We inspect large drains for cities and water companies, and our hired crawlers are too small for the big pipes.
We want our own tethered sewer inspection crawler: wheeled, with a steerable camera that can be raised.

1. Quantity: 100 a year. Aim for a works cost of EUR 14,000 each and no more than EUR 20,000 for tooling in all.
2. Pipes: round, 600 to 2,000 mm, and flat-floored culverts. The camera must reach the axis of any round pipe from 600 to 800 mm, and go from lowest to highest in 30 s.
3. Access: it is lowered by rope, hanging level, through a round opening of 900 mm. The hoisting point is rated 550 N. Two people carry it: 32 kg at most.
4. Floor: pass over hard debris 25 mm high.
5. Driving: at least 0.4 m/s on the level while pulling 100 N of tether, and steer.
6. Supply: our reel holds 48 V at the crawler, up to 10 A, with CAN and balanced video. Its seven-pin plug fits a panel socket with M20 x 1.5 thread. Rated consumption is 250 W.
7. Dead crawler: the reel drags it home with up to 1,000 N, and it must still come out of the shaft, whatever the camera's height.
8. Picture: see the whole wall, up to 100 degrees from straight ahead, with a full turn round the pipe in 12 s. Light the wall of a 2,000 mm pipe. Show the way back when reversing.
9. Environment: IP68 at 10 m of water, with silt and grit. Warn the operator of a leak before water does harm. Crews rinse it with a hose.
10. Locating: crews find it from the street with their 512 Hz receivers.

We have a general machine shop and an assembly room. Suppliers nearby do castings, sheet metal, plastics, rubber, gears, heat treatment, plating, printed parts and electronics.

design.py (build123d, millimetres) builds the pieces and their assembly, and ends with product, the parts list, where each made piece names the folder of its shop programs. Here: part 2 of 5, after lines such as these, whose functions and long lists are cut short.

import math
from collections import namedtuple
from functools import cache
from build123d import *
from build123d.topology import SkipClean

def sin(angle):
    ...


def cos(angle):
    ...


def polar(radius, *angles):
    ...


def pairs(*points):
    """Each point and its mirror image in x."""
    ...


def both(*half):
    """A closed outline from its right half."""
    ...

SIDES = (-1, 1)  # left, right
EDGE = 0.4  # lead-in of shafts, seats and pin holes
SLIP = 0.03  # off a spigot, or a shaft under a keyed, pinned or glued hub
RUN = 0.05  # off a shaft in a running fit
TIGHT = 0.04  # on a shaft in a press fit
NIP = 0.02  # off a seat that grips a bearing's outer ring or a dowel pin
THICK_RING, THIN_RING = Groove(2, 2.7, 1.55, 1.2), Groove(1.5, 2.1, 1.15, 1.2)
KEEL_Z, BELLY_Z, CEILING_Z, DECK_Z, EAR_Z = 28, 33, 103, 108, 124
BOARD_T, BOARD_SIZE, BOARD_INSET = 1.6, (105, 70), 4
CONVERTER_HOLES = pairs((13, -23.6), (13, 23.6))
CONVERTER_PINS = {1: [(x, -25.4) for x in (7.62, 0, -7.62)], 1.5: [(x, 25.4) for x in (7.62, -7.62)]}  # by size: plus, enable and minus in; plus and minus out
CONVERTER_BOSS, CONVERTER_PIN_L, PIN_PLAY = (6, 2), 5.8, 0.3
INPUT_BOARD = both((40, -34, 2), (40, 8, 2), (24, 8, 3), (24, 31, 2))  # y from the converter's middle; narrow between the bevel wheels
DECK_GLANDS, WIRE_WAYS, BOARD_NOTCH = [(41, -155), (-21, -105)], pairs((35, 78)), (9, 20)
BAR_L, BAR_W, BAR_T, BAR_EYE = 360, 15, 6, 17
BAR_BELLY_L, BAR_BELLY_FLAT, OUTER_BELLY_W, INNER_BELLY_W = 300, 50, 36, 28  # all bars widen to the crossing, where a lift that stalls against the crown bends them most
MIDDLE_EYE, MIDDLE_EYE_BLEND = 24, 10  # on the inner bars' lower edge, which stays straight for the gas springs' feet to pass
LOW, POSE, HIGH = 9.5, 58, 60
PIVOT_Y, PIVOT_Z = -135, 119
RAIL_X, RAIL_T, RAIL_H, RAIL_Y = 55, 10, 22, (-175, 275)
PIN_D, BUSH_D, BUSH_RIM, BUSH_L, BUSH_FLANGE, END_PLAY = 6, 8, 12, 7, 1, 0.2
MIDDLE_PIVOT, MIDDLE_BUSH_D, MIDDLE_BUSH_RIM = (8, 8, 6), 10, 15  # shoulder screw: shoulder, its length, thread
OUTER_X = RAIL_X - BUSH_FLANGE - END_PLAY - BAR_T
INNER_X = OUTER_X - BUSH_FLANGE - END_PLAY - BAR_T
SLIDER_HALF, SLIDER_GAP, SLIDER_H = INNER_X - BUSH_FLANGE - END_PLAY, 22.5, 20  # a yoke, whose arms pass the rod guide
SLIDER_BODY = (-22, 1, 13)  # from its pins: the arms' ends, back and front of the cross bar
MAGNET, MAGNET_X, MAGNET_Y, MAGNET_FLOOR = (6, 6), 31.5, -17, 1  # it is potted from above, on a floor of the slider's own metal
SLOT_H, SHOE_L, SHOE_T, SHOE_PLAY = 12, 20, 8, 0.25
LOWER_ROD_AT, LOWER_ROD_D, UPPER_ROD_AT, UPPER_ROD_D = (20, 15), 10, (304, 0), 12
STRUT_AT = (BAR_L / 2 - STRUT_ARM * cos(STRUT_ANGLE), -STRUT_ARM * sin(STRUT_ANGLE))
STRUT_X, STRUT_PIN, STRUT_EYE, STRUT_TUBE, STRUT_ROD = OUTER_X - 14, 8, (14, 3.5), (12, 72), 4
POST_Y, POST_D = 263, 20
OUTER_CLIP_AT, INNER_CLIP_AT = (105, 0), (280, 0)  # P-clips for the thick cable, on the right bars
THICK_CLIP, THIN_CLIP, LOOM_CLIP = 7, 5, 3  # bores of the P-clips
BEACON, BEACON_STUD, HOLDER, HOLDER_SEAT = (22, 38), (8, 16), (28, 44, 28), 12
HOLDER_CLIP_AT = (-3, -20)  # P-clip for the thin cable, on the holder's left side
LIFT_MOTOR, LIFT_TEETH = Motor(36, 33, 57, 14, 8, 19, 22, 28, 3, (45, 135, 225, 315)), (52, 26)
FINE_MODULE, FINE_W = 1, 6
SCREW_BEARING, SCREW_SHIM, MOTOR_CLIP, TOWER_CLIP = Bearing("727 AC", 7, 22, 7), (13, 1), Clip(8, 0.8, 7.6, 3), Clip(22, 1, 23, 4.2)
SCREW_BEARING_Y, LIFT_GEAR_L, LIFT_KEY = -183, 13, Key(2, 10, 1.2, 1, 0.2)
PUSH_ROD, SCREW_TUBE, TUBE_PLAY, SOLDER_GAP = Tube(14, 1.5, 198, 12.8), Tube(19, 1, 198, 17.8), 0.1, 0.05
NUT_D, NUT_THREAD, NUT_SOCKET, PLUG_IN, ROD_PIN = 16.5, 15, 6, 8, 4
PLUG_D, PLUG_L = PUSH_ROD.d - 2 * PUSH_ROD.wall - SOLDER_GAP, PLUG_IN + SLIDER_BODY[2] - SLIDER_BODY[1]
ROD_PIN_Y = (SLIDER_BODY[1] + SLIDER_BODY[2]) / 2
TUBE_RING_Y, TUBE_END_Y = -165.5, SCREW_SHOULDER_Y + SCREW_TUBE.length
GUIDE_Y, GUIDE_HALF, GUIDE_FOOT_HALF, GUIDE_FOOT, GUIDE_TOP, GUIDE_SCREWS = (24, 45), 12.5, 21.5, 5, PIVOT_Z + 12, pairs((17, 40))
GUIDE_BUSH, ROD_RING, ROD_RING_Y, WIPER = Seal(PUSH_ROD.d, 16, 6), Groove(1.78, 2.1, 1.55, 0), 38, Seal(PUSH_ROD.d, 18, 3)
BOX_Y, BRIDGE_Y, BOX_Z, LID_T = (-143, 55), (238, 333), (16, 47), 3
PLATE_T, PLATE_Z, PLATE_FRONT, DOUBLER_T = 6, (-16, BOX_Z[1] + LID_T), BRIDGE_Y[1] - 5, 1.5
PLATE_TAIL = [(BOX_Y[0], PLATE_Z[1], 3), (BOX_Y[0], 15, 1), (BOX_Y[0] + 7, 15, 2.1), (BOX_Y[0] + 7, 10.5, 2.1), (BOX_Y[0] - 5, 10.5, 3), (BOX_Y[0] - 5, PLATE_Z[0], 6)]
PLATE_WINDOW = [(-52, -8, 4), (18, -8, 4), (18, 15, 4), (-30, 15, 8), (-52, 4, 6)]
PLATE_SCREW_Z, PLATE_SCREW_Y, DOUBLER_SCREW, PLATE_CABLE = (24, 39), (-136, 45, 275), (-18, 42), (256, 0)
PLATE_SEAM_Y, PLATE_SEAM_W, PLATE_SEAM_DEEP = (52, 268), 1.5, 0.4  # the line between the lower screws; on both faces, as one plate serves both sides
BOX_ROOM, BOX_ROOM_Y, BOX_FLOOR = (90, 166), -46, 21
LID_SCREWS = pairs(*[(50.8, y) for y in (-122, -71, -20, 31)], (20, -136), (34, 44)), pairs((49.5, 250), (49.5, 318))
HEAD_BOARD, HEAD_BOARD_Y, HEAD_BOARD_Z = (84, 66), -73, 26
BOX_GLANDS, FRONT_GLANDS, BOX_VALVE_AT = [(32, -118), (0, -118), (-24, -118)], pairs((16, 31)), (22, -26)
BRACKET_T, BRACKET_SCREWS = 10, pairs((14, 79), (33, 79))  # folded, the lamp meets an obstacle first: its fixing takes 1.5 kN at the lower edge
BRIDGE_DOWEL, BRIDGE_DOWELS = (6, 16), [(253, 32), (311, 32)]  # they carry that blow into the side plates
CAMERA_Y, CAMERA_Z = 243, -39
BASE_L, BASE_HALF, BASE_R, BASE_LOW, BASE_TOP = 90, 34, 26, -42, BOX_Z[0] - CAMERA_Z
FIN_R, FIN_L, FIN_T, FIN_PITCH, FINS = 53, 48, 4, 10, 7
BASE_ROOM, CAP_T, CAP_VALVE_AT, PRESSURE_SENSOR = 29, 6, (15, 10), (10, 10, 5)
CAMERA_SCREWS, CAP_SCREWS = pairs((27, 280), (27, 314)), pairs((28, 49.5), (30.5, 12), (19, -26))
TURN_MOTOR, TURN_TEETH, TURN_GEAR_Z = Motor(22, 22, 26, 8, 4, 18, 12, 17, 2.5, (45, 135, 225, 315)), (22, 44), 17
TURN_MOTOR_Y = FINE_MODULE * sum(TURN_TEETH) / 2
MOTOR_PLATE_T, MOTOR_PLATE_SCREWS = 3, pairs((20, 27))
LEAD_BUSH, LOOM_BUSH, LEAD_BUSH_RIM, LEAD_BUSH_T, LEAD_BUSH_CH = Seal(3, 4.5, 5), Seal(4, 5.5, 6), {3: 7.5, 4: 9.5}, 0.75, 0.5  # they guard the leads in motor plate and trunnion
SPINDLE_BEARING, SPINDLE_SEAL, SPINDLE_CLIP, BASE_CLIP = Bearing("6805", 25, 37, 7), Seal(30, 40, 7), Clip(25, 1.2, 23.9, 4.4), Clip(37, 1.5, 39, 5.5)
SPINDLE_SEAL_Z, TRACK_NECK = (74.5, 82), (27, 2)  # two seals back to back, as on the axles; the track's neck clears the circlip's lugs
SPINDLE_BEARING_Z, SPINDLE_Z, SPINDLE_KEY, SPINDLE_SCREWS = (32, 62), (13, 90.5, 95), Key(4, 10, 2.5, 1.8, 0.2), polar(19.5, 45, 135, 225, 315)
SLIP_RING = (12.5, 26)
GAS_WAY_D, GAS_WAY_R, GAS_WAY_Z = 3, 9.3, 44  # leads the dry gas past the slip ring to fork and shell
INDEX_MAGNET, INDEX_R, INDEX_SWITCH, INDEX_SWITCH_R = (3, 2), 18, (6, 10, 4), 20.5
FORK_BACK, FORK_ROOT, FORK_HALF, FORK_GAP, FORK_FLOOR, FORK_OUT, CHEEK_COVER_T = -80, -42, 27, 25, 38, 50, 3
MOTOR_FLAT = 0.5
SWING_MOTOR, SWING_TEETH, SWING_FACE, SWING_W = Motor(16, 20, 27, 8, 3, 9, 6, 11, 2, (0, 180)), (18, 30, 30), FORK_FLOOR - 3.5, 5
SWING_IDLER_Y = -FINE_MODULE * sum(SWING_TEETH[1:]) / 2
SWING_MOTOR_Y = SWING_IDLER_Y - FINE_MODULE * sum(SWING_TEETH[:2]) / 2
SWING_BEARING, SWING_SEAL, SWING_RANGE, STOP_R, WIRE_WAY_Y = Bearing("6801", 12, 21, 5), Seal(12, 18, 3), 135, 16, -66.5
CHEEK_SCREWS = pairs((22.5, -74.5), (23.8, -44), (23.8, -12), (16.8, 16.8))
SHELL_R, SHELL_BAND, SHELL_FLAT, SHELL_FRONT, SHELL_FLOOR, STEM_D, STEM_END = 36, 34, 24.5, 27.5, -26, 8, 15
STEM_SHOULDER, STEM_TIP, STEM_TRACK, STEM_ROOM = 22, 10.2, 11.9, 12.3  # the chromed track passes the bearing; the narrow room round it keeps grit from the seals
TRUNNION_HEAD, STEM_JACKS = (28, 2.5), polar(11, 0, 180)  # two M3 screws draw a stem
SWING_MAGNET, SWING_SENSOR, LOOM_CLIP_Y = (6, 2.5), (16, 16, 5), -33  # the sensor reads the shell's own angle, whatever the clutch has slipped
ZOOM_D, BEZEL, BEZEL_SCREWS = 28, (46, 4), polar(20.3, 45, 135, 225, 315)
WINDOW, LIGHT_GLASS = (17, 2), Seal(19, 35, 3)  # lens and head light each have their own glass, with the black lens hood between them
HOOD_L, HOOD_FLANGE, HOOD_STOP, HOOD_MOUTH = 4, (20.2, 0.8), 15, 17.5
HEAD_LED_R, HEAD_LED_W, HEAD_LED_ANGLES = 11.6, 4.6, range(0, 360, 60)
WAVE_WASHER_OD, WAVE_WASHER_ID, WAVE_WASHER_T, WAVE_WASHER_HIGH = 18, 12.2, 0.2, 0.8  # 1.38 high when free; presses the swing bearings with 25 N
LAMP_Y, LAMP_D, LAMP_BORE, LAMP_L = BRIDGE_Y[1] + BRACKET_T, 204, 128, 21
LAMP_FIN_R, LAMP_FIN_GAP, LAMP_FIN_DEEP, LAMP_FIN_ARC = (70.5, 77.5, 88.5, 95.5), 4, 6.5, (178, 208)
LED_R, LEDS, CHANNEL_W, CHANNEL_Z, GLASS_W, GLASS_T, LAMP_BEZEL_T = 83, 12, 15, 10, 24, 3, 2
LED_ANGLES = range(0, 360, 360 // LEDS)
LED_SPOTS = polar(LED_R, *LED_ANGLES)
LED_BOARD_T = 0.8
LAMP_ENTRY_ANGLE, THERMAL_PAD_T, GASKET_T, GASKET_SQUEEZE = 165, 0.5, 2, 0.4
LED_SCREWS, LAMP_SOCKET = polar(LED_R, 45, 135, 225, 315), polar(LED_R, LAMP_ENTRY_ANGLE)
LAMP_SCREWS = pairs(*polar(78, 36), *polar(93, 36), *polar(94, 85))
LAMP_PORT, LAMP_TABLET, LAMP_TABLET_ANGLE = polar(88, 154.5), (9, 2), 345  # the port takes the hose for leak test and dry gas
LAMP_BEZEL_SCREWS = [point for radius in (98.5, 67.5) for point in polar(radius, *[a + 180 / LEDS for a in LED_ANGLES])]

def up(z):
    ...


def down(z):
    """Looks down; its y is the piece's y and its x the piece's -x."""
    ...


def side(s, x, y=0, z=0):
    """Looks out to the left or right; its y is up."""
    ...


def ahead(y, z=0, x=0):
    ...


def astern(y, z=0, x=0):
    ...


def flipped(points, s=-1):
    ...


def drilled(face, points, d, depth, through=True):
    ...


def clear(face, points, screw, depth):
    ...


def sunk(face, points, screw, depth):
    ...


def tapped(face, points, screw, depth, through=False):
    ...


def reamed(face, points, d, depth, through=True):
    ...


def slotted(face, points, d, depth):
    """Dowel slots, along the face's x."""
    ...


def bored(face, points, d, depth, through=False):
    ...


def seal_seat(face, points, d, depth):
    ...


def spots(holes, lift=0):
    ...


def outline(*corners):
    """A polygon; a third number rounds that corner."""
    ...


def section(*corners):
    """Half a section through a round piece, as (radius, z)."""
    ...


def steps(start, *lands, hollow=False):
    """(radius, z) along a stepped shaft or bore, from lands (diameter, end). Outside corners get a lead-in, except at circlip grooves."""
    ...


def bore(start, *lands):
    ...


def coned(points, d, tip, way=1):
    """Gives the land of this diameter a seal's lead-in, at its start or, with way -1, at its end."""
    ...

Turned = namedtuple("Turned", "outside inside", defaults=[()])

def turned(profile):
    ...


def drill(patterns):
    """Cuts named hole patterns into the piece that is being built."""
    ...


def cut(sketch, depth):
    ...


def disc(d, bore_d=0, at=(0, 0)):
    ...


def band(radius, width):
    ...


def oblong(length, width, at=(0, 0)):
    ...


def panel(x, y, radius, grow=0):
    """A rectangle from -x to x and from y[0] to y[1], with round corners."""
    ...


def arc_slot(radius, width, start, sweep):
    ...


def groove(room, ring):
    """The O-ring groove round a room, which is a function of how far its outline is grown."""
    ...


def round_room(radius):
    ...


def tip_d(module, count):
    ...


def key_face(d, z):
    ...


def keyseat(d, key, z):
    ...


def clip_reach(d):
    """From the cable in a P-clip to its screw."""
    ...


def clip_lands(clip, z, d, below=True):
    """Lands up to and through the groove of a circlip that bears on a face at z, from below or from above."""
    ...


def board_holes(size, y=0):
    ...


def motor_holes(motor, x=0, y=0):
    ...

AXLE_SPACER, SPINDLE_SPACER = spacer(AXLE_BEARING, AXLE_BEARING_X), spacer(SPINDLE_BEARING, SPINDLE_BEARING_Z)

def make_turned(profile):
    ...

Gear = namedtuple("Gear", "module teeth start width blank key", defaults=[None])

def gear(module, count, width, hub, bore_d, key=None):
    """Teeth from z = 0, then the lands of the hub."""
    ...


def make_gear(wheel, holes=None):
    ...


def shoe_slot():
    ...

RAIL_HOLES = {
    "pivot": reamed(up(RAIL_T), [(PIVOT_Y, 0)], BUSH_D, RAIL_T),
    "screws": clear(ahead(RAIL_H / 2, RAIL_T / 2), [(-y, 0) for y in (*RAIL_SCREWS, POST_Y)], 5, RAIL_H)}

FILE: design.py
def make_base_rail():
    with BuildPart() as rail:
        extrude(outline(*[(y, s * RAIL_H / 2, 3) for y, s in zip((*RAIL_Y, *RAIL_Y[::-1]), (-1, -1, 1, 1))]), RAIL_T)
        cut(up(RAIL_T) * shoe_slot(), RAIL_T)
        drill(RAIL_HOLES)
    return rail.part


POST_H = BAR_L * sin(LOW) + PLATE_Z[0] - RAIL_H / 2  # the folded platform rests on it
POST = Turned([(4.6, 0), (5, 0.4), (5, 8), (POST_D / 2, 13), (POST_D / 2, POST_H - 9), (5, POST_H - 4), (5, POST_H - 1), (4, POST_H)])
POST_HOLES = {"screw": tapped(down(0), [(0, 0)], 5, 10)}


def make_rest_post():
    with BuildPart() as post:
        revolve(turned(POST), Axis.Z)
        drill(POST_HOLES)
    return post.part


def bar_outline(belly, lugs=()):
    """A bar with an eye at each end. The belly is the y of its two edges at the crossing; a lug is its hole and the two places on the bar's centre line where its flanks end."""
    long, short = BAR_BELLY_L / 2, BAR_BELLY_FLAT / 2
    with BuildSketch() as flat:
        with Locations((BAR_L / 2, 0)):
            Rectangle(BAR_L, BAR_W)
            Polygon(*both((short, belly[0]), (long, -BAR_W / 2), (long, BAR_W / 2), (short, belly[1])), align=None)
        with Locations((0, 0), (BAR_L, 0)):
            Circle(BAR_EYE / 2)
        for (x, y), start, end in lugs:
            with BuildLine():
                rim = CenterArc((x, y), 7, 0, 360)
                edge = Line((start, 0), (end, 0))
                flanks = [PointArcTangentLine(edge @ k, rim, Side.LEFT if (y > 0) != k else Side.RIGHT, mode=Mode.PRIVATE) for k in (0, 1)]
            make_face([rim])
            Polygon((start, 0), (end, 0), flanks[1] @ 1, flanks[0] @ 1, align=None)
    return flat.sketch


OUTER_LUGS = [(LOWER_ROD_AT, 0, 48)]
OUTER_BAR_HOLES = {
    "pins": reamed(up(BAR_T), [(0, 0), (BAR_L, 0)], PIN_D - NIP, BAR_T),
    "bush": reamed(up(BAR_T), [(BAR_L / 2, 0)], MIDDLE_BUSH_D, BAR_T),
    "cross rod": clear(up(BAR_T), [LOWER_ROD_AT], 5, BAR_T),
    "gas spring": tapped(up(BAR_T), [STRUT_AT], 6, BAR_T, True),
    "cable clip": tapped(up(BAR_T), [OUTER_CLIP_AT], 4, BAR_T, True)}
INNER_BAR_HOLES = {
    "bush": reamed(up(BAR_T), [(0, 0)], BUSH_D, BAR_T),
    "middle pivot": tapped(up(BAR_T), [(BAR_L / 2, 0)], MIDDLE_PIVOT[2], BAR_T, True),
    "top pin": reamed(up(BAR_T), [(BAR_L, 0)], PIN_D - NIP, BAR_T),
    "cross rod": clear(up(BAR_T), [UPPER_ROD_AT], 5, BAR_T),
    "cable clip": tapped(up(BAR_T), [INNER_CLIP_AT], 4, BAR_T, True)}


def make_outer_bar():
    with BuildPart() as bar:
        extrude(bar_outline((-OUTER_BELLY_W / 2, OUTER_BELLY_W / 2), OUTER_LUGS), BAR_T)
        drill(OUTER_BAR_HOLES)
    return bar.part


def make_inner_bar():
    with BuildPart() as bar:
        extrude(bar_outline((BAR_W / 2 - INNER_BELLY_W, BAR_W / 2)), BAR_T)
        extrude(disc(MIDDLE_EYE, at=(BAR_L / 2, 0)), BAR_T)
        fillet(bar.edges().filter_by(Axis.Z).sort_by_distance((BAR_L / 2, BAR_W / 2, 0))[:2], MIDDLE_EYE_BLEND)
        drill(INNER_BAR_HOLES)
    return bar.part


def rod_ends(half):
    return {"left end": tapped(down(-half), [(0, 0)], 5, 10), "right end": tapped(up(half), [(0, 0)], 5, 10)}


LOWER_ROD, LOWER_ROD_HOLES = Turned(steps(-OUTER_X, (LOWER_ROD_D, OUTER_X))), rod_ends(OUTER_X)
UPPER_ROD, UPPER_ROD_HOLES = Turned(steps(-INNER_X, (STRUT_PIN - SLIP, 2 - STRUT_X), (UPPER_ROD_D - RUN, STRUT_X - 2), (STRUT_PIN - SLIP, INNER_X))), rod_ends(INNER_X)


def make_lower_rod():
    with BuildPart() as rod:
        revolve(turned(LOWER_ROD), Axis.Z)
        drill(LOWER_ROD_HOLES)
    return rod.part


def make_upper_rod():
    with BuildPart() as rod:
        revolve(turned(UPPER_ROD), Axis.Z)
        drill(UPPER_ROD_HOLES)
    return rod.part


SLIDER_HOLES = {
    "rod plug": drilled(ahead(SLIDER_BODY[2]), [(0, 0)], 11.5, SLIDER_BODY[2] - SLIDER_BODY[1]),  # the plug floats on its pin, so the shoes carry the lift and the rod only pulls
    "rod pin": reamed(down(-SLIDER_H / 2), [(0, ROD_PIN_Y)], ROD_PIN - NIP, SLIDER_H),
    "magnet": drilled(up(SLIDER_H / 2), [(MAGNET_X, MAGNET_Y)], MAGNET[0] + 0.1, SLIDER_H - MAGNET_FLOOR, False),
    "left pin": reamed(side(-1, SLIDER_HALF), [(0, 0)], PIN_D - NIP, 11, False),
    "right pin": reamed(side(1, SLIDER_HALF), [(0, 0)], PIN_D - NIP, 11, False)}


def make_slider():
    ends, back, front = SLIDER_BODY
    with BuildPart() as slider:
        extrude(outline(*both((SLIDER_GAP, back, 4), (SLIDER_GAP, ends, 3), (SLIDER_HALF, ends, 3), (SLIDER_HALF, front, 3))), SLIDER_H / 2, both=True)
        drill(SLIDER_HOLES)
    return slider.part


def tube_profile(tube, way):
    return Turned(coned(steps(0, (tube.d, tube.length)), tube.d, tube.tip, way), [(tube.d / 2 - tube.wall, z) for z in (0, tube.length)])


PUSH_ROD_PROFILE, SCREW_TUBE_PROFILE = tube_profile(PUSH_ROD, -1), tube_profile(SCREW_TUBE, 1)


def make_push_rod():
    return make_turned(PUSH_ROD_PROFILE)


def make_screw_tube():
    return make_turned(SCREW_TUBE_PROFILE)


ROD_PLUG = Turned(steps(0, (PLUG_D, PLUG_L)))
ROD_PLUG_HOLES = {"pin": drilled(key_face(PLUG_D, PLUG_IN + ROD_PIN_Y - SLIDER_BODY[1]), [(0, 0)], ROD_PIN + 0.1, PLUG_D)}


def make_rod_plug():
    with BuildPart() as plug:
        revolve(turned(ROD_PLUG), Axis.Z)
        drill(ROD_PLUG_HOLES)
    return plug.part


GUIDE_BUSH_END = TUBE_END_Y + GUIDE_BUSH.width
GUIDE_HOLES = {
    "tube": bored(astern(GUIDE_Y[0]), [(0, PIVOT_Z)], SCREW_TUBE.d + TUBE_PLAY, TUBE_END_Y - GUIDE_Y[0]),
    "bush": bored(astern(TUBE_END_Y), [(0, PIVOT_Z)], GUIDE_BUSH.outside, GUIDE_BUSH.width),
    "rod": drilled(astern(GUIDE_BUSH_END), [(0, PIVOT_Z)], PUSH_ROD.d + 0.5, GUIDE_Y[1] - GUIDE_BUSH_END),
    "wiper": bored(ahead(GUIDE_Y[1]), [(0, PIVOT_Z)], WIPER.outside, WIPER.width),
    "screws": clear(up(DECK_Z + GUIDE_FOOT), GUIDE_SCREWS, 4, GUIDE_FOOT)}


def make_rod_guide():
    with BuildPart() as guide:
        extrude(up(DECK_Z) * panel(GUIDE_FOOT_HALF, GUIDE_Y, 4), GUIDE_FOOT)
        extrude(up(DECK_Z) * outline(*both(*[(GUIDE_HALF, y) for y in GUIDE_Y])), GUIDE_TOP - DECK_Z)
        drill(GUIDE_HOLES)
        cut(astern(ROD_RING_Y, PIVOT_Z) * disc(PUSH_ROD.d + 2 * ROD_RING.depth), ROD_RING.width)
    return guide.part


TOP_SHOE_HOLES, SLIDER_SHOE_HOLES = [{"pin": reamed(up(SHOE_T), [(0, 0)], PIN_D + play, SHOE_T + BUSH_FLANGE)} for play in (RUN, -2 * TIGHT)]


def make_shoe(holes):
    with BuildPart() as shoe:
        extrude(oblong(SHOE_L, SLOT_H - SHOE_PLAY), SHOE_T)
        extrude(oblong(SHOE_L + 4, SLOT_H + 4), -BUSH_FLANGE)
        drill(holes)
    return shoe.part


def make_top_shoe():
    return make_shoe(TOP_SHOE_HOLES)


def make_slider_shoe():
    return make_shoe(SLIDER_SHOE_HOLES)


LIFT_HUB = [(14, LIFT_GEAR_L - 1.5), (12, LIFT_GEAR_L)]
LIFT_WHEEL, LIFT_PINION = [gear(FINE_MODULE, count, FINE_W, LIFT_HUB, d, LIFT_KEY) for count, d in zip(LIFT_TEETH, (LIFT_MOTOR.shaft, SCREW_BEARING.bore))]


def make_lift_wheel():
    return make_gear(LIFT_WHEEL)


def make_lift_pinion():
    return make_gear(LIFT_PINION)


HOLDER_Y = (HOLDER_SEAT - HOLDER[1], HOLDER_SEAT)  # from the upper rod; set so that the sonde lies level when the lift is folded, in which state it is located
HOLDER_HOLES = {
    "rod": reamed(up(HOLDER[2] / 2), [(0, 0)], UPPER_ROD_D, HOLDER[2]),
    "beacon": tapped(astern(HOLDER_Y[0]), [(0, 0)], BEACON_STUD[0], BEACON_STUD[1] + 2),
    "cable clip": tapped(down(-HOLDER[2] / 2), flipped([HOLDER_CLIP_AT]), 4, 7),
    "set screw": tapped(side(1, HOLDER[0] / 2), [(0, 0)], 4, HOLDER[0] / 2 - UPPER_ROD_D / 2 + 0.5, True)}


def make_beacon_holder():
    with BuildPart() as holder:
        extrude(outline(*both((HOLDER[0] / 2, HOLDER_Y[0], 1), (HOLDER[0] / 2, HOLDER_Y[1], 9))), HOLDER[2] / 2, both=True)
        drill(HOLDER_HOLES)
    return holder.part


# ---------------------------------------------------------------- platform

def plate_screws(*stations):
    return [(y, z) for y in stations for z in PLATE_SCREW_Z]


PLATE_HOLES = {
    "pivot": reamed(up(PLATE_T), [(PIVOT_Y, 0)], BUSH_D, PLATE_T),
    "screws": clear(up(PLATE_T), plate_screws(*PLATE_SCREW_Y), 5, PLATE_T),
    "doubler": tapped(up(PLATE_T), [DOUBLER_SCREW], 4, PLATE_T, True),
    "rear dowel": reamed(up(PLATE_T), BRIDGE_DOWELS[:1], BRIDGE_DOWEL[0], PLATE_T),
    "front dowel": slotted(up(PLATE_T), BRIDGE_DOWELS[1:], BRIDGE_DOWEL[0], PLATE_T),
    "lamp cable": drilled(up(PLATE_T), [PLATE_CABLE], 12, PLATE_T)}


def make_side_plate():
    with BuildPart() as plate:
        extrude(outline(*PLATE_TAIL, (PLATE_FRONT - 16, PLATE_Z[0], 8), (PLATE_FRONT, 2, 8), (PLATE_FRONT, PLATE_Z[1], 8)), PLATE_T)
        cut(up(PLATE_T) * shoe_slot(), PLATE_T)
        cut(up(PLATE_T) * outline(*PLATE_WINDOW), PLATE_T)
        for z in (PLATE_SEAM_DEEP, PLATE_T):
            cut(up(z) * oblong(PLATE_SEAM_Y[1] - PLATE_SEAM_Y[0], PLATE_SEAM_W, (sum(PLATE_SEAM_Y) / 2, PLATE_SCREW_Z[0])), PLATE_SEAM_DEEP)
        drill(PLATE_HOLES)
    return plate.part


DOUBLER_HOLES = {
    "screws": clear(up(DOUBLER_T), plate_screws(PLATE_SCREW_Y[0]), 5, DOUBLER_T),
    "end screw": clear(up(DOUBLER_T), [DOUBLER_SCREW], 4, DOUBLER_T),
    "pivot": drilled(up(DOUBLER_T), [(PIVOT_Y, 0)], PIN_D + 0.5, DOUBLER_T)}


def make_doubler():
    with BuildPart() as plate:
        extrude(outline(*PLATE_TAIL, (-58, PLATE_Z[0], 3), (-58, 12, 5), (-6, 36, 5), (-6, PLATE_Z[1], 3)), DOUBLER_T)
        drill(DOUBLER_HOLES)
    return plate.part


def box_room(grow=0):
    return panel(BOX_ROOM[0] / 2, (BOX_ROOM_Y - BOX_ROOM[1] / 2, BOX_ROOM_Y + BOX_ROOM[1] / 2), 7, grow)


BOX_WALL = BOX_Y[1] - BOX_ROOM_Y - BOX_ROOM[1] / 2
BOX_HOLES = {
    "lid": tapped(up(BOX_Z[1]), LID_SCREWS[0], 3, 6),
    "board": tapped(up(HEAD_BOARD_Z), board_holes(HEAD_BOARD, HEAD_BOARD_Y), 3, 6),
    "floor glands": tapped(down(BOX_Z[0]), flipped(BOX_GLANDS), 12, BOX_FLOOR - BOX_Z[0], True),
    "fill valve": tapped(down(BOX_Z[0]), flipped([BOX_VALVE_AT]), 8, BOX_FLOOR - BOX_Z[0], True),
    "front glands": tapped(ahead(BOX_Y[1]), FRONT_GLANDS, 12, BOX_WALL, True),
    "left plate": tapped(side(-1, RAIL_X), flipped(plate_screws(*PLATE_SCREW_Y[:2])), 5, 10),
    "right plate": tapped(side(1, RAIL_X), plate_screws(*PLATE_SCREW_Y[:2]), 5, 10)}


def make_platform_box():
    wall = BOX_ROOM[0] / 2
    with BuildPart() as box:
        extrude(up(BOX_Z[0]) * panel(RAIL_X, BOX_Y, 1), BOX_Z[1] - BOX_Z[0])
        cut(up(BOX_Z[1]) * box_room(), BOX_Z[1] - BOX_FLOOR)
        for x, y in BOX_HOLES["board"].points:
            pad = [(wall + 1, y - 12), (wall, y - 12), (wall, y - 4, 7), (wall - 11, y - 4, 3), (wall - 11, y + 4, 3), (wall, y + 4, 7), (wall, y + 12), (wall + 1, y + 12)]
            extrude(up(BOX_FLOOR) * outline(*[(math.copysign(u, x), *rest) for u, *rest in pad]), HEAD_BOARD_Z - BOX_FLOOR)
        cut(up(BOX_Z[1]) * groove(box_room, THIN_RING), THIN_RING.depth)
        drill(BOX_HOLES)
    return box.part


BRIDGE_WALL = 11
BRIDGE_HOLES = {
    "lid": tapped(up(BOX_Z[1]), LID_SCREWS[1], 3, 6),
    "camera": clear(up(BOX_FLOOR), CAMERA_SCREWS, 4, BOX_FLOOR - BOX_Z[0]),
    "drains": drilled(up(BOX_FLOOR), pairs((39, 256)), 6, BOX_FLOOR - BOX_Z[0]),
    "bracket": tapped(ahead(BRIDGE_Y[1], CAMERA_Z), BRACKET_SCREWS, 6, BRIDGE_WALL, True),
    "left dowels": reamed(side(-1, RAIL_X), flipped(BRIDGE_DOWELS), BRIDGE_DOWEL[0] - NIP, BRIDGE_WALL),
    "right dowels": reamed(side(1, RAIL_X), BRIDGE_DOWELS, BRIDGE_DOWEL[0] - NIP, BRIDGE_WALL),
    "left plate": tapped(side(-1, RAIL_X), flipped(plate_screws(PLATE_SCREW_Y[2])), 5, BRIDGE_WALL, True),
    "right plate": tapped(side(1, RAIL_X), plate_screws(PLATE_SCREW_Y[2]), 5, BRIDGE_WALL, True)}


def make_bridge():
    with BuildPart() as bridge:
        extrude(up(BOX_Z[0]) * panel(RAIL_X, BRIDGE_Y, 1), BOX_Z[1] - BOX_Z[0])
        cut(up(BOX_Z[1]) * panel(RAIL_X - BRIDGE_WALL, (BRIDGE_Y[0] + 4, BRIDGE_Y[1] - BRIDGE_WALL), 7), BOX_Z[1] - BOX_FLOOR)
        drill(BRIDGE_HOLES)
    return bridge.part


LID_HOLES = {
    "screws": clear(up(LID_T), [*LID_SCREWS[0], *LID_SCREWS[1]], 3, LID_T),
    "camera screws": drilled(up(LID_T), CAMERA_SCREWS, 8, LID_T)}  # the camera comes off while the box stays shut


def make_platform_lid():
    with BuildPart() as lid:
        extrude(panel(RAIL_X - 0.2, (BOX_Y[0], PLATE_FRONT), 2), LID_T)
        drill(LID_HOLES)
    return lid.part


# ---------------------------------------------------------------- camera

def base_outline():
    return outline(*both((BASE_HALF, BASE_LOW, BASE_R), (BASE_HALF, BASE_TOP, 2)))

def base_room(grow=0):
    half = tip_d(FINE_MODULE, TURN_TEETH[1]) / 2 + 1.5 + grow
    return outline(*both((half, -half, half - 0.5), (half, TURN_MOTOR_Y + 13.5 + grow, 8.5 + grow)))


FIN_Y = [(k - (FINS - 1) / 2) * FIN_PITCH + 8 for k in range(FINS)]
BASE_SEAT_Z = SPINDLE_SEAL_Z[0]
BASE_HOLES = {
    "seals": seal_seat(up(BASE_L), [(0, 0)], SPINDLE_SEAL.outside, BASE_L - BASE_SEAT_Z),
    "bearings": bored(up(BASE_SEAT_Z), [(0, 0)], SPINDLE_BEARING.outside, BASE_SEAT_Z - SPINDLE_BEARING_Z[0]),
    "cap": tapped(down(0), CAP_SCREWS, 3, 7.5),
    "motor plate": tapped(down(BASE_ROOM), MOTOR_PLATE_SCREWS, 3, 6),
    "bridge": tapped(ahead(BASE_TOP), [(x, y - CAMERA_Y) for x, y in CAMERA_SCREWS], 4, 8.5)}


def make_camera_base():
    middle, span = FIN_Y[FINS // 2], FIN_Y[-1] - FIN_Y[0] + FIN_T
    with BuildPart() as base:
        with BuildSketch(up(BASE_L)) as finned:
            with Locations((0, middle)):
                Circle(FIN_R)
                Rectangle(3 * FIN_R, span, mode=Mode.INTERSECT)
            add(base_outline())
            fillet([v for v in finned.vertices() if abs(abs(v.Y - middle) - span / 2) < 0.01 and abs(v.X) <= BASE_HALF + 0.01], 6.5)
            with Locations(*pairs(*[(BASE_HALF + FIN_R / 2, y + FIN_PITCH / 2) for y in FIN_Y[:-1]])):
                Rectangle(FIN_R, FIN_PITCH - FIN_T, mode=Mode.SUBTRACT)
        extrude(amount=-FIN_L)
        extrude(base_outline(), BASE_L)
        cut(down(0) * base_room(), BASE_ROOM)
        cut(down(0) * disc(SPINDLE_BEARING.outside - 3), SPINDLE_BEARING_Z[0])
        cut(down(0) * oblong(TURN_MOTOR.d + 11, TURN_MOTOR.d + 1, (0, TURN_MOTOR_Y)), BASE_L - 4)  # motor and its leads
        drill(BASE_HOLES)
        extrude(up(SPINDLE_BEARING_Z[1] + SPINDLE_BEARING.width) * disc(BASE_CLIP.groove), BASE_CLIP.thick + 0.1, mode=Mode.SUBTRACT)
    return base.part


CAP_HOLES = {"screws": clear(up(CAP_T), CAP_SCREWS, 3, CAP_T), "socket": tapped(up(CAP_T), [(0, TURN_MOTOR_Y)], 16, CAP_T, True), "fill valve": tapped(up(CAP_T), [CAP_VALVE_AT], 8, CAP_T, True)}


def make_camera_cap():
    with BuildPart() as cap:
        extrude(outline(*both((BASE_HALF, BASE_LOW, BASE_R), (BASE_HALF, BASE_TOP - 0.5, 2))), CAP_T)
        cut(down(0) * groove(base_room, THIN_RING), THIN_RING.depth)
        cut(down(0) * oblong(12, 3.2), 3.2)  # holds the slip ring's tang
        drill(CAP_HOLES)
    return cap.part


MOTOR_PLATE_HOLES = {
    "boss": reamed(up(MOTOR_PLATE_T), [(0, TURN_MOTOR_Y)], TURN_MOTOR.boss, MOTOR_PLATE_T),
    "motor": clear(up(MOTOR_PLATE_T), motor_holes(TURN_MOTOR, 0, TURN_MOTOR_Y), 2.5, MOTOR_PLATE_T),
    "screws": clear(up(MOTOR_PLATE_T), MOTOR_PLATE_SCREWS, 3, MOTOR_PLATE_T),
    "lead bush": reamed(up(MOTOR_PLATE_T), [(13.5, TURN_MOTOR_Y)], LEAD_BUSH.outside, MOTOR_PLATE_T)}


def make_motor_plate():
    with BuildPart() as plate:
        extrude(outline(*both((24, 19, 3), (24, TURN_MOTOR_Y + 13, 9))), MOTOR_PLATE_T)
        drill(MOTOR_PLATE_HOLES)
    return plate.part


SPINDLE_D, FORK_SPIGOT, WIRE_BORE = SPINDLE_BEARING.bore, 16, 8
SPINDLE = Turned(steps(SPINDLE_Z[0], *clip_lands(SPINDLE_CLIP, TURN_GEAR_Z, SPINDLE_D - SLIP), (SPINDLE_D - SLIP, SPINDLE_BEARING_Z[0]), (SPINDLE_D, SPINDLE_Z[1]),
                       (50, SPINDLE_Z[2]), (FORK_SPIGOT - SLIP, SPINDLE_Z[2] + 4)), bore(SPINDLE_Z[0], (SLIP_RING[0], SPINDLE_Z[2] + 4)))
SPINDLE_KEYS = [(SPINDLE_D, TURN_GEAR_Z + 7)]
SPINDLE_HOLES = {
    "screws": sunk(down(SPINDLE_Z[1]), SPINDLE_SCREWS, 3, SPINDLE_Z[2] - SPINDLE_Z[1]),
    "gas way": drilled(down(SPINDLE_Z[0]), [(GAS_WAY_R, 0)], GAS_WAY_D, GAS_WAY_Z - SPINDLE_Z[0], False),
    "gas way across": drilled(side(-1, SPINDLE_D / 2), [(0, GAS_WAY_Z)], GAS_WAY_D + 1, (SPINDLE_D - SLIP_RING[0]) / 2 + 1)}


def make_spindle():
    with BuildPart() as spindle:
        revolve(turned(SPINDLE), Axis.Z)
        keyseat(SPINDLE_D, SPINDLE_KEY, SPINDLE_KEYS[0][1])
        drill(SPINDLE_HOLES)
    return spindle.part


def make_spindle_spacer():
    return make_turned(SPINDLE_SPACER)


SEAL_TRACK_Z = (SPINDLE_BEARING_Z[1] + SPINDLE_BEARING.width, SPINDLE_Z[1])
TRACK_CONE_Z = SEAL_TRACK_Z[0] + TRACK_NECK[1]
SEAL_TRACK = Turned([(TRACK_NECK[0] / 2, SEAL_TRACK_Z[0]), *coned(steps(TRACK_CONE_Z, (SPINDLE_SEAL.bore, SEAL_TRACK_Z[1])), SPINDLE_SEAL.bore, TRACK_NECK[0])], [((SPINDLE_D + SLIP) / 2, z) for z in SEAL_TRACK_Z])


def make_seal_track():  # ground and hard-chromed, for the spindle's seal to run on
    return make_turned(SEAL_TRACK)


TURN_GEAR_L = SPINDLE_BEARING_Z[0] - TURN_GEAR_Z
TURN_WHEEL = gear(FINE_MODULE, TURN_TEETH[1], FINE_W, [(31, TURN_GEAR_L)], SPINDLE_D, SPINDLE_KEY)
TURN_WHEEL_HOLES = {"index magnet": drilled(down(0), [(INDEX_R, 0)], INDEX_MAGNET[0] + 0.1, FINE_W)}
TURN_PINION = gear(FINE_MODULE, TURN_TEETH[0], FINE_W, [(12, 2 * FINE_W)], TURN_MOTOR.shaft)
TURN_PINION_HOLES = {"set screw": tapped(key_face(12, 1.5 * FINE_W), [(0, 0)], 3, 4.5, True)}


def make_rotation_wheel():
    return make_gear(TURN_WHEEL, TURN_WHEEL_HOLES)


def make_rotation_pinion():
    return make_gear(TURN_PINION, TURN_PINION_HOLES)


def cheek_outline():
    return outline(*both((FORK_HALF, FORK_BACK, 2), (FORK_HALF, FORK_HALF, FORK_HALF - 0.5)))


def cheek_room(grow=0):
    half = tip_d(FINE_MODULE, SWING_TEETH[1]) / 2 + 1.5 + grow
    return outline(*both((half, FORK_BACK + 10 - grow, 8 + grow), (half, half, half - 0.5)))


SWING_SEAT = FORK_FLOOR - SWING_BEARING.width
SWING_SEAL_Z = (FORK_GAP + 1, SWING_SEAT - SWING_SEAL.width - 0.3)  # two on each stem, back to back with grease between
FORK_RING_R = 9.5
FORK_HOLES = {
    **{f"{name} {cheek}": holes for cheek, face in (("top", up), ("bottom", lambda z: down(-z))) for name, holes in {
        "bearing": bored(face(FORK_FLOOR), [(0, 0)], SWING_BEARING.outside - NIP, SWING_BEARING.width),
        "seals": seal_seat(face(SWING_SEAT), [(0, 0)], SWING_SEAL.outside, SWING_SEAT - SWING_SEAL_Z[0]),
        "stem": drilled(face(SWING_SEAL_Z[0]), [(0, 0)], STEM_ROOM, SWING_SEAL_Z[0] - FORK_GAP),
        "wire way": drilled(face(FORK_FLOOR), [(0, WIRE_WAY_Y)], 5, FORK_FLOOR),
        "cover": tapped(face(FORK_OUT), CHEEK_SCREWS, 2.5, 6)}.items()},
    "idler pin": reamed(up(FORK_FLOOR), [(0, SWING_IDLER_Y)], 4 - NIP, 6, False),
    "motor well": drilled(down(-FORK_FLOOR), [(0, SWING_MOTOR_Y)], SWING_MOTOR.d + 1, FORK_FLOOR + SWING_FACE, False),
    "motor boss": reamed(up(FORK_FLOOR), [(0, SWING_MOTOR_Y)], SWING_MOTOR.boss, FORK_FLOOR - SWING_FACE),
    "motor": sunk(up(FORK_FLOOR), motor_holes(SWING_MOTOR, 0, SWING_MOTOR_Y), 2, FORK_FLOOR - SWING_FACE),
    "stop pin": reamed(down(-FORK_FLOOR), [(0, -STOP_R)], 3 - NIP, FORK_FLOOR - FORK_GAP),
    "loom clip": tapped(down(-FORK_FLOOR), [(clip_reach(LOOM_CLIP), LOOM_CLIP_Y)], 4, 7),
    "spigot": bored(astern(FORK_BACK), [(0, 0)], FORK_SPIGOT, 4.5),
    "wire bore": drilled(astern(FORK_BACK + 4.5), [(0, 0)], WIRE_BORE, 10, False),
    "spindle": tapped(astern(FORK_BACK), SPINDLE_SCREWS, 3, 7.5)}


def make_fork():
    with BuildPart() as fork:
        extrude(cheek_outline(), FORK_OUT, both=True)
        extrude(side(1, 0) * outline((FORK_ROOT, -FORK_GAP, 6.5), (2 * FORK_HALF, -FORK_GAP), (2 * FORK_HALF, FORK_GAP), (FORK_ROOT, FORK_GAP, 6.5)), FORK_HALF, both=True, mode=Mode.SUBTRACT)
        for face in (up(FORK_OUT), down(-FORK_OUT)):
            cut(face * cheek_room(), FORK_OUT - FORK_FLOOR)
        cut(astern(FORK_BACK) * groove(round_room(FORK_RING_R), THIN_RING), THIN_RING.depth)
        drill(FORK_HOLES)
    return fork.part


CHEEK_COVER_HOLES = {"screws": clear(up(CHEEK_COVER_T), CHEEK_SCREWS, 2.5, CHEEK_COVER_T)}


def make_cheek_cover():
    with BuildPart() as cover:
        extrude(cheek_outline(), CHEEK_COVER_T)
        cut(down(0) * groove(cheek_room, THIN_RING), THIN_RING.depth)
        drill(CHEEK_COVER_HOLES)
    return cover.part


def on_shell(r):
    return math.sqrt(SHELL_R ** 2 - r ** 2)


WINDOW_Z, WINDOW_RING_R = SHELL_FRONT - LIGHT_GLASS.width, 13.8
SHELL_BACK = -SHELL_FRONT - 5
SHELL = Turned([(on_shell(SHELL_BACK), SHELL_BACK), (SHELL_BAND, -on_shell(SHELL_BAND)), (SHELL_BAND, on_shell(SHELL_BAND)), (on_shell(SHELL_FRONT), SHELL_FRONT)],
               [(0, SHELL_FLOOR), (ZOOM_D / 2 + 0.05, SHELL_FLOOR), (ZOOM_D / 2 + 0.05, WINDOW_Z), (LIGHT_GLASS.outside / 2 + 0.1, WINDOW_Z), (LIGHT_GLASS.outside / 2 + 0.1, SHELL_FRONT)])
SHELL_HOLES = {
    **{f"{name} {flat}": holes for flat, face in (("top", ahead), ("bottom", lambda y: astern(-y))) for name, holes in {
        "room for the cone": drilled(face(SHELL_FLAT), [(0, 0)], STEM_ROOM, SHELL_FLAT - STEM_SHOULDER, False),
        "stem": reamed(face(STEM_SHOULDER), [(0, 0)], STEM_D, STEM_SHOULDER - ZOOM_D / 2 + 1)}.items()},
    "bezel": tapped(up(SHELL_FRONT), BEZEL_SCREWS, 2, 5)}


def make_shell():
    back, rear_band, front_band, front = SHELL.outside
    with BuildPart() as shell:
        with BuildSketch(Plane.XZ):
            with BuildLine():
                RadiusArc(back, rear_band, -SHELL_R)
                Line(rear_band, front_band)
                RadiusArc(front_band, front, -SHELL_R)
                Polyline(front, *reversed(SHELL.inside), (0, SHELL_BACK), back)
            make_face()
        revolve(axis=Axis.Z)
        Box(2 * SHELL_R, 2 * SHELL_FLAT, 2 * SHELL_R, mode=Mode.INTERSECT)
        cut(up(WINDOW_Z) * groove(round_room(WINDOW_RING_R), THIN_RING), THIN_RING.depth)
        cut(astern(-SHELL_FLAT) * arc_slot(STOP_R, 3.6, -90 - SWING_RANGE, 2 * SWING_RANGE), 3)
        drill(SHELL_HOLES)
    return shell.part


BEZEL_RING = Turned(steps(0, (BEZEL[0], BEZEL[1])), [(14, 0), (14, 1), (17, BEZEL[1])])
BEZEL_HOLES = {"screws": sunk(up(BEZEL[1]), BEZEL_SCREWS, 2, BEZEL[1])}


def make_bezel():
    with BuildPart() as bezel:
        revolve(turned(BEZEL_RING), Axis.Z)
        drill(BEZEL_HOLES)
    return bezel.part


LENS_HOOD = Turned([(HOOD_FLANGE[0] / 2 - EDGE, -HOOD_FLANGE[1]), *steps(EDGE - HOOD_FLANGE[1], (HOOD_FLANGE[0], 0), (LIGHT_GLASS.bore - 0.1, HOOD_L))],
                   [(d / 2, z) for d, z in ((WINDOW[0] + 0.1, -HOOD_FLANGE[1]), (WINDOW[0] + 0.1, WINDOW[1]), (HOOD_STOP + EDGE, WINDOW[1]), (HOOD_STOP, WINDOW[1] + EDGE / 2), (HOOD_STOP, WINDOW[1] + 0.75), (HOOD_MOUTH, HOOD_L))])


def make_lens_hood():  # the gas inside presses the window on its lip, and its flange on the head light's glass
    return make_turned(LENS_HOOD)


def stem(tight, *lands):
    return coned(steps(STEM_END, (STEM_D + tight, STEM_SHOULDER), (STEM_TRACK, SWING_SEAT), *lands), STEM_TRACK, STEM_TIP)


SWING_GEAR_Z = FORK_FLOOR + 0.5
TRUNNION_HEAD_Z = (FORK_FLOOR + WAVE_WASHER_HIGH, FORK_FLOOR + WAVE_WASHER_HIGH + TRUNNION_HEAD[1])  # both stems bottom on the shell before a head can load a bearing
TRUNNION = Turned(stem(NIP, (SWING_BEARING.bore, TRUNNION_HEAD_Z[0]), (TRUNNION_HEAD[0], TRUNNION_HEAD_Z[1])), bore(STEM_END, (LOOM_BUSH.outside, TRUNNION_HEAD_Z[1])))
TRUNNION_HOLES = {"jacking": tapped(up(TRUNNION_HEAD_Z[1]), STEM_JACKS, 3, TRUNNION_HEAD[1], True)}
SWING_WHEEL_HOLES = {
    "jacking": tapped(up(SWING_GEAR_Z + SWING_W), STEM_JACKS, 3, SWING_W, True),
    "magnet": drilled(up(SWING_GEAR_Z + SWING_W), [(0, 0)], SWING_MAGNET[0] + 0.1, SWING_MAGNET[1], False)}
SWING_WHEEL = Gear(FINE_MODULE, SWING_TEETH[2], SWING_GEAR_Z, SWING_W, Turned(stem(TIGHT, (SWING_BEARING.bore, FORK_FLOOR), (14.5, SWING_GEAR_Z), (tip_d(FINE_MODULE, SWING_TEETH[2]), SWING_GEAR_Z + SWING_W))))
SWING_IDLER_END = FORK_OUT - SWING_GEAR_Z - 0.2  # the cover keeps it on its pin
SWING_IDLER = Gear(FINE_MODULE, SWING_TEETH[1], 0, SWING_W, Turned(steps(-0.4, (9, 0), (tip_d(FINE_MODULE, SWING_TEETH[1]), SWING_W), (9, SWING_IDLER_END)), bore(-0.4, (4 + RUN, SWING_IDLER_END))))
SWING_PINION = Gear(FINE_MODULE, SWING_TEETH[0], 0, SWING_W, Turned(steps(0, (tip_d(FINE_MODULE, SWING_TEETH[0]), SWING_W))))


def make_trunnion():
    with BuildPart() as trunnion:
        revolve(turned(TRUNNION), Axis.Z)
        drill(TRUNNION_HOLES)
    return trunnion.part


def make_swing_wheel():
    return make_gear(SWING_WHEEL, SWING_WHEEL_HOLES)


def make_swing_idler():
    return make_gear(SWING_IDLER)


def d_bore():
    """Takes the swing motor's shaft by its flat."""
    with BuildSketch() as flat:
        Circle(SWING_MOTOR.shaft / 2)
        split(bisect_by=Plane.YZ.offset(SWING_MOTOR.shaft / 2 - MOTOR_FLAT + SLIP), keep=Keep.BOTTOM)
    return flat.sketch


def make_swing_pinion():
    with BuildPart() as pinion:
        add(make_gear(SWING_PINION))
        cut(up(SWING_W) * d_bore(), SWING_W)
    return pinion.part


# ---------------------------------------------------------------- ring lamp

GLASS_Z = LAMP_L - GLASS_T - GASKET_T + GASKET_SQUEEZE
LAMP_RINGS = [LED_R + s * (CHANNEL_W + GLASS_W) / 4 - THIN_RING.land - THIN_RING.width / 2 for s in SIDES]
LAMP = Turned([(LAMP_D / 2 - 3, 0), (LAMP_D / 2, 3), (LAMP_D / 2, LAMP_L - EDGE), (LAMP_D / 2 - EDGE, LAMP_L)], [(LAMP_BORE / 2 + 1, 0), (LAMP_BORE / 2, 1), (LAMP_BORE / 2, LAMP_L - EDGE), (LAMP_BORE / 2 + EDGE, LAMP_L)])
LAMP_HOLES = {
    "bezel": tapped(up(LAMP_L), LAMP_BEZEL_SCREWS, 3, 7),
    "board": tapped(up(CHANNEL_Z), LED_SCREWS, 2.5, 5.5),
    "bracket": tapped(down(0), LAMP_SCREWS, 4, 7),
    "test port": tapped(down(0), flipped(LAMP_PORT), 4, CHANNEL_Z, True),
    "socket": tapped(down(0), flipped(LAMP_SOCKET), 12, CHANNEL_Z, True)}


def make_lamp_housing():
    with BuildPart() as housing:
        revolve(turned(LAMP), Axis.Z)
        cut(up(LAMP_L) * band(LED_R, GLASS_W + 0.4), LAMP_L - GLASS_Z)
        cut(up(LAMP_L) * band(LED_R, CHANNEL_W), LAMP_L - CHANNEL_Z)
        for radius in LAMP_RINGS:
            cut(up(GLASS_Z) * groove(round_room(radius), THIN_RING), THIN_RING.depth)
        for radius in LAMP_FIN_R:
            extrude(arc_slot(radius, LAMP_FIN_GAP, *LAMP_FIN_ARC), LAMP_FIN_DEEP, mode=Mode.SUBTRACT)
        drill(LAMP_HOLES)
    return housing.part


LED_BOARD_Z = CHANNEL_Z + THERMAL_PAD_T
REFLECTOR_T = GLASS_Z - LED_BOARD_Z - LED_BOARD_T - 0.4
REFLECTOR_CUP = (6, 11)  # across at the LED and at the mouth
REFLECTOR_HOLES = {"leds": drilled(up(REFLECTOR_T), LED_SPOTS, REFLECTOR_CUP[0], REFLECTOR_T), "screws": sunk(up(REFLECTOR_T), LED_SCREWS, 2.5, REFLECTOR_T)}
RELIEFS, RELIEF_DEEP = [15, 75, 105, 165, 195, 255, 285, 345], 2.5  # pockets over the resistors and the leads, and for the desiccant
LEAK_RELIEF, LEAK_RELIEF_DEEP = (LED_R + CHANNEL_W / 2 - 1, 3, 266, 8), 1.5  # lets water in the channel reach the two bare pads at the LED board's lower rim


def make_reflector():
    small, large = REFLECTOR_CUP
    with BuildPart() as ring:
        extrude(band(LED_R, CHANNEL_W - 0.6), REFLECTOR_T)
        drill(REFLECTOR_HOLES)
        with Locations(*spots(REFLECTOR_HOLES["leds"])):
            Cone(small / 2, large / 2, (large - small) / 2, align=(Align.CENTER, Align.CENTER, Align.MAX), mode=Mode.SUBTRACT)
        for angle in RELIEFS:
            extrude(arc_slot(LED_R, 11, angle - 4, 8), RELIEF_DEEP, mode=Mode.SUBTRACT)
        extrude(arc_slot(*LEAK_RELIEF), LEAK_RELIEF_DEEP, mode=Mode.SUBTRACT)
    return ring.part


LAMP_WINDOW, GASKET_ARC = 17, 16  # two narrow rings with rungs between them squeeze without bowing the bezel


def make_lamp_gasket():
    with BuildPart() as gasket:
        extrude(band(LED_R, GLASS_W), GASKET_T)
        for angle in LED_ANGLES:
            extrude(arc_slot(LED_R, LAMP_WINDOW, angle - GASKET_ARC / 2, GASKET_ARC), GASKET_T, mode=Mode.SUBTRACT)
    return gasket.part


LAMP_BEZEL_HOLES = {"windows": drilled(up(LAMP_BEZEL_T), LED_SPOTS, LAMP_WINDOW, LAMP_BEZEL_T), "screws": clear(up(LAMP_BEZEL_T), LAMP_BEZEL_SCREWS, 3, LAMP_BEZEL_T)}


def make_lamp_bezel():
    with BuildPart() as bezel:
        extrude(disc(LAMP_D, LAMP_BORE), LAMP_BEZEL_T)
        drill(LAMP_BEZEL_HOLES)
    return bezel.part


BRACKET_HOLES = {"bridge": sunk(up(BRACKET_T), BRACKET_SCREWS, 6, BRACKET_T), "lamp": clear(up(BRACKET_T), LAMP_SCREWS, 4, BRACKET_T)}


def make_lamp_bracket():
    with BuildPart() as bracket:
        with BuildSketch() as flat:
            add(disc(LAMP_D - 6, LAMP_BORE + 6))
            Polygon((0, 0), *polar(3 * LAMP_D, 30, 150), align=None, mode=Mode.INTERSECT)
            fillet(flat.vertices(), 3)
        extrude(amount=BRACKET_T)
        drill(BRACKET_HOLES)
    return bracket.part


# ---------------------------------------------------------------- circuit boards, bare

# Sockets on the boards: x and y of the mouth, and the direction in which it opens
PLUGS = {
    "Input board": {"in": (29, -34, 270), "out": (24, 11, 0)},
    "Power board": {"in": (34, 0, 0), "head": (-34, 0, 180), "motors": (15, 28, 90), "logic": (-15, 35, 90)},
    "Motor board": {"in": (-1, -12, 270), "lift": (-34, 0, 180), "left": (22, 35, 90), "signals": (0, 35, 90), "right": (-22, 35, 90)},
    "Control board": {"lift": (34, -35, 270), "tether": (19, -35, 270), "signals": (0, -35, 270), "logic": (-19, -35, 270), "rear camera": (-34, -35, 270),
                      "reeds": (36, 0, 0), "head": (-36, 0, 180), "left": (22, 35, 90), "right": (-22, 35, 90)},
    "Head board": {"in": (18, -27, 270), "beacon": (-14, -27, 270), "camera": (-18, 33, 90), "head light": (2, 33, 90), "data": (-26, -27, 270), "lamp": (24, 33, 90)}}
PEG_D, PEG_BACK = 3, 5.14  # Molex Micro-Fit 3.0 sockets, behind their mouths
PEGS = {"Power board": {"head": [0]}, "Motor board": {"lift": [0], "left": [-2.35, 2.35], "right": [-2.35, 2.35]}, "Control board": {}, "Head board": {"in": [0], "lamp": [-2.35, 2.35]}}


def make_board(name, size, notch=None):
    x, y = size[0] / 2, size[1] / 2
    cables = [(x, -notch[1] / 2, 1), (x - notch[0], -notch[1] / 2, 3), (x - notch[0], notch[1] / 2, 3), (x, notch[1] / 2, 1)] if notch else []
    with BuildPart() as board:
        extrude(outline(*both((x, -y, 2), *cables, (x, y, 2))), BOARD_T)
        drill({"screws": drilled(up(BOARD_T), board_holes(size), 3.2, BOARD_T)})
        for socket, offsets in PEGS[name].items():
            u, v, way = PLUGS[name][socket]
            drill({"pegs": drilled(up(BOARD_T), [(u - PEG_BACK * cos(way) - k * sin(way), v - PEG_BACK * sin(way) + k * cos(way)) for k in offsets], PEG_D, BOARD_T)})
    return board.part


def make_input_board():
    with BuildPart() as board:
        extrude(outline(*INPUT_BOARD), BOARD_T)
        drill({"screws": drilled(up(BOARD_T), CONVERTER_HOLES, 3.2, BOARD_T)})
        drill({d: drilled(up(BOARD_T), points, d + PIN_PLAY, BOARD_T) for d, points in CONVERTER_PINS.items()})
    return board.part


def make_power_board():
    return make_board("Power board", BOARD_SIZE, BOARD_NOTCH)


def make_motor_board():
    return make_board("Motor board", BOARD_SIZE, BOARD_NOTCH)


def make_control_board():
    return make_board("Control board", BOARD_SIZE, BOARD_NOTCH)


def make_head_board():
    return make_board("Head board", HEAD_BOARD)


LED_BOARD_W = CHANNEL_W - 1
LED_LEADS = [point for s in SIDES for point in (polar(LED_R + s * 2.4, LAMP_ENTRY_ANGLE)[0], polar(LED_R, LAMP_ENTRY_ANGLE + 1.7 * s)[0])]  # two for the LEDs, two for the water pads


def make_led_board():
    with BuildPart() as board:
        extrude(band(LED_R, LED_BOARD_W), LED_BOARD_T)
        drill({"screws": drilled(up(LED_BOARD_T), LED_SCREWS, 2.7, LED_BOARD_T), "leads": drilled(up(LED_BOARD_T), LED_LEADS, 1.6, LED_BOARD_T)})
    return board.part


HEAD_LED_LEADS = polar(HEAD_LED_R, 263, 277)


def make_head_led_board():
    with BuildPart() as board:
        extrude(band(HEAD_LED_R, HEAD_LED_W), LED_BOARD_T)
        drill({"leads": drilled(up(LED_BOARD_T), HEAD_LED_LEADS, 0.6, LED_BOARD_T)})
    return board.part


THERMAL_PAD_HOLES = {"screws": drilled(up(THERMAL_PAD_T), LED_SCREWS, 3, THERMAL_PAD_T), "leads": drilled(up(THERMAL_PAD_T), LAMP_SOCKET, 8, THERMAL_PAD_T),
                     "gas way": drilled(up(THERMAL_PAD_T), LAMP_PORT, 6, THERMAL_PAD_T)}


def make_thermal_pad():
    with BuildPart() as pad:
        extrude(band(LED_R, LED_BOARD_W), THERMAL_PAD_T)
        drill(THERMAL_PAD_HOLES)
    return pad.part


# ---------------------------------------------------------------- bought parts, by their outsides

def hexagon(across):
    with BuildSketch() as flat:
        RegularPolygon(across / 2, 6, major_radius=False)
    return flat.sketch


SOCKET_HEAD = {2: (3.8, 1.5), 2.5: (4.5, 2), 3: (5.5, 2.5), 4: (7, 3), 5: (8.5, 4), 6: (10, 5)}  # head, key
FLAT_KEY = {2: 1.3, 2.5: 1.5, 3: 2, 4: 2.5, 5: 3, 6: 4}


@cache
def make_screw(name):
    standard, size = name.split()
    d, length = map(float, size[1:].split("x"))
    r, tip = d / 2, 0.11 * d
    shank = [(0, -length), (r - tip, -length), (r, tip - length)]
    head, top, key = {
        "ISO4762": ([(r, 0), (SOCKET_HEAD[d][0] / 2, 0), (SOCKET_HEAD[d][0] / 2, 0.9 * d), (0.45 * SOCKET_HEAD[d][0], d)], d, SOCKET_HEAD[d][1]),
        "ISO7380": ([(r, 0), (0.95 * d, 0), (0.95 * d, 0.08 * d), (0.75 * d, 0.38 * d), (0.4 * d, 0.55 * d)], 0.55 * d, FLAT_KEY[d]),
        "ISO10642": ([(r, -0.62 * d), (1.12 * d, 0)], 0, FLAT_KEY[d]),
        "ISO4026": ([(r, 0)], 0, d / 2)}[standard]
    with BuildPart() as screw:
        revolve(section(*shank, *head, (0, top)), Axis.Z)
        cut(up(top) * hexagon(key), 0.4 * d)
    return screw.part


def make_shoulder_screw(d, length, thread, thread_length=BAR_T):
    with BuildPart() as screw:
        revolve(turned(Turned(steps(-length - thread_length, (thread, -length), (d - SLIP, 0), (1.65 * d, 0.7 * d)))), Axis.Z)
        cut(up(0.7 * d) * hexagon(d / 2), 0.4 * d)
    return screw.part


def make_dowel(d, length):
    return make_turned(Turned(steps(0, (d, length))))


def make_sleeve(d, bore_d, length):
    with BuildPart() as sleeve:
        extrude(disc(d, bore_d), length)
    return sleeve.part


def make_pivot_bush(pin_d=PIN_D, d=BUSH_D, rim=BUSH_RIM):
    r, seat = (pin_d + RUN) / 2, (d + TIGHT) / 2
    with BuildPart() as bush:
        revolve(section((r, -BUSH_FLANGE), (rim / 2, -BUSH_FLANGE), (rim / 2, 0), (seat, 0), (seat, BUSH_L - BUSH_FLANGE), (r, BUSH_L - BUSH_FLANGE)), Axis.Z)
    return bush.part


def make_lead_bush(size):
    with BuildPart() as bush:
        with Locations((0, 0, LEAD_BUSH_T - size.width)):
            Cylinder(size.outside / 2, size.width, align=(Align.CENTER, Align.CENTER, Align.MIN))
        chamfer(bush.edges().filter_by(GeomType.CIRCLE).sort_by(Axis.Z)[0], LEAD_BUSH_CH, LEAD_BUSH_CH * math.tan(math.radians(30)), reference=bush.faces().filter_by(GeomType.CYLINDER)[0])
        Cylinder(LEAD_BUSH_RIM[size.bore] / 2, LEAD_BUSH_T, align=(Align.CENTER, Align.CENTER, Align.MIN))
        Cylinder(size.bore / 2, 3 * size.width, mode=Mode.SUBTRACT)
        rims = bush.edges().filter_by(GeomType.CIRCLE)
        chamfer(rims.group_by(Axis.Z)[-1].sort_by(SortBy.RADIUS)[0], 0.3 * LEAD_BUSH_T)
        fillet(rims.group_by(Axis.Z)[-1].sort_by(SortBy.RADIUS)[-1], 0.2 * LEAD_BUSH_T)
    return bush.part


def make_inner_ring(bearing):
    d, outside, w = bearing[1:]
    r = d / 2 + 0.16 * (outside - d)
    with BuildPart() as ring:
        revolve(section((d / 2 + 0.3, 0), (r, 0), (r, w), (d / 2 + 0.3, w), (d / 2, w - 0.3), (d / 2, 0.3)), Axis.Z)
    return ring.part


def make_outer_ring(bearing):
    d, outside, w = bearing[1:]
    seal, r, rim = d / 2 + 0.16 * (outside - d) + 0.1, d / 2 + 0.35 * (outside - d), outside / 2
    with BuildPart() as ring:
        revolve(section((seal, 0.3), (r, 0.3), (r, 0), (rim - 0.3, 0), (rim, 0.3), (rim, w - 0.3), (rim - 0.3, w), (r, w), (r, w - 0.3), (seal, w - 0.3)), Axis.Z)
    return ring.part


def make_lip_seal(seal, dust_lip=True):
    r, h, w = seal.bore / 2, (seal.outside - seal.bore) / 2, seal.width
    shape = [(0.93, 0), (1, 0.1), (1, 0.9), (0.93, 1), (0.76, 1), (0.72, 0.28), (0.3, 0.28), (0.36, 0.88), (0.23, 0.95), (0, 0.72), (0.12, 0.28), *[(0.12, 0.18), (0, 0.03)] * dust_lip, (0.12, 0)]
    with BuildPart() as ring:
        revolve(section(*[(r + a * h, b * w) for a, b in shape]), Axis.Z)
    return ring.part


def make_cord_ring(middle_d, cord):
    """A round O-ring about the plane z = 0."""
    with BuildPart() as ring:
        Torus(middle_d / 2, cord / 2)
    return ring.part


def make_x_ring(bore_d, ring):
    """Four lips, about the plane z = 0."""
    with BuildPart() as seal:
        with BuildSketch(Plane.XZ):
            with Locations(((bore_d + ring.depth) / 2, 0)):
                Rectangle(0.7 * ring.cord, 0.7 * ring.cord)
                with GridLocations(0.56 * ring.cord, 0.56 * ring.cord, 2, 2):
                    Circle(0.22 * ring.cord)
        revolve(axis=Axis.Z)
    return seal.part
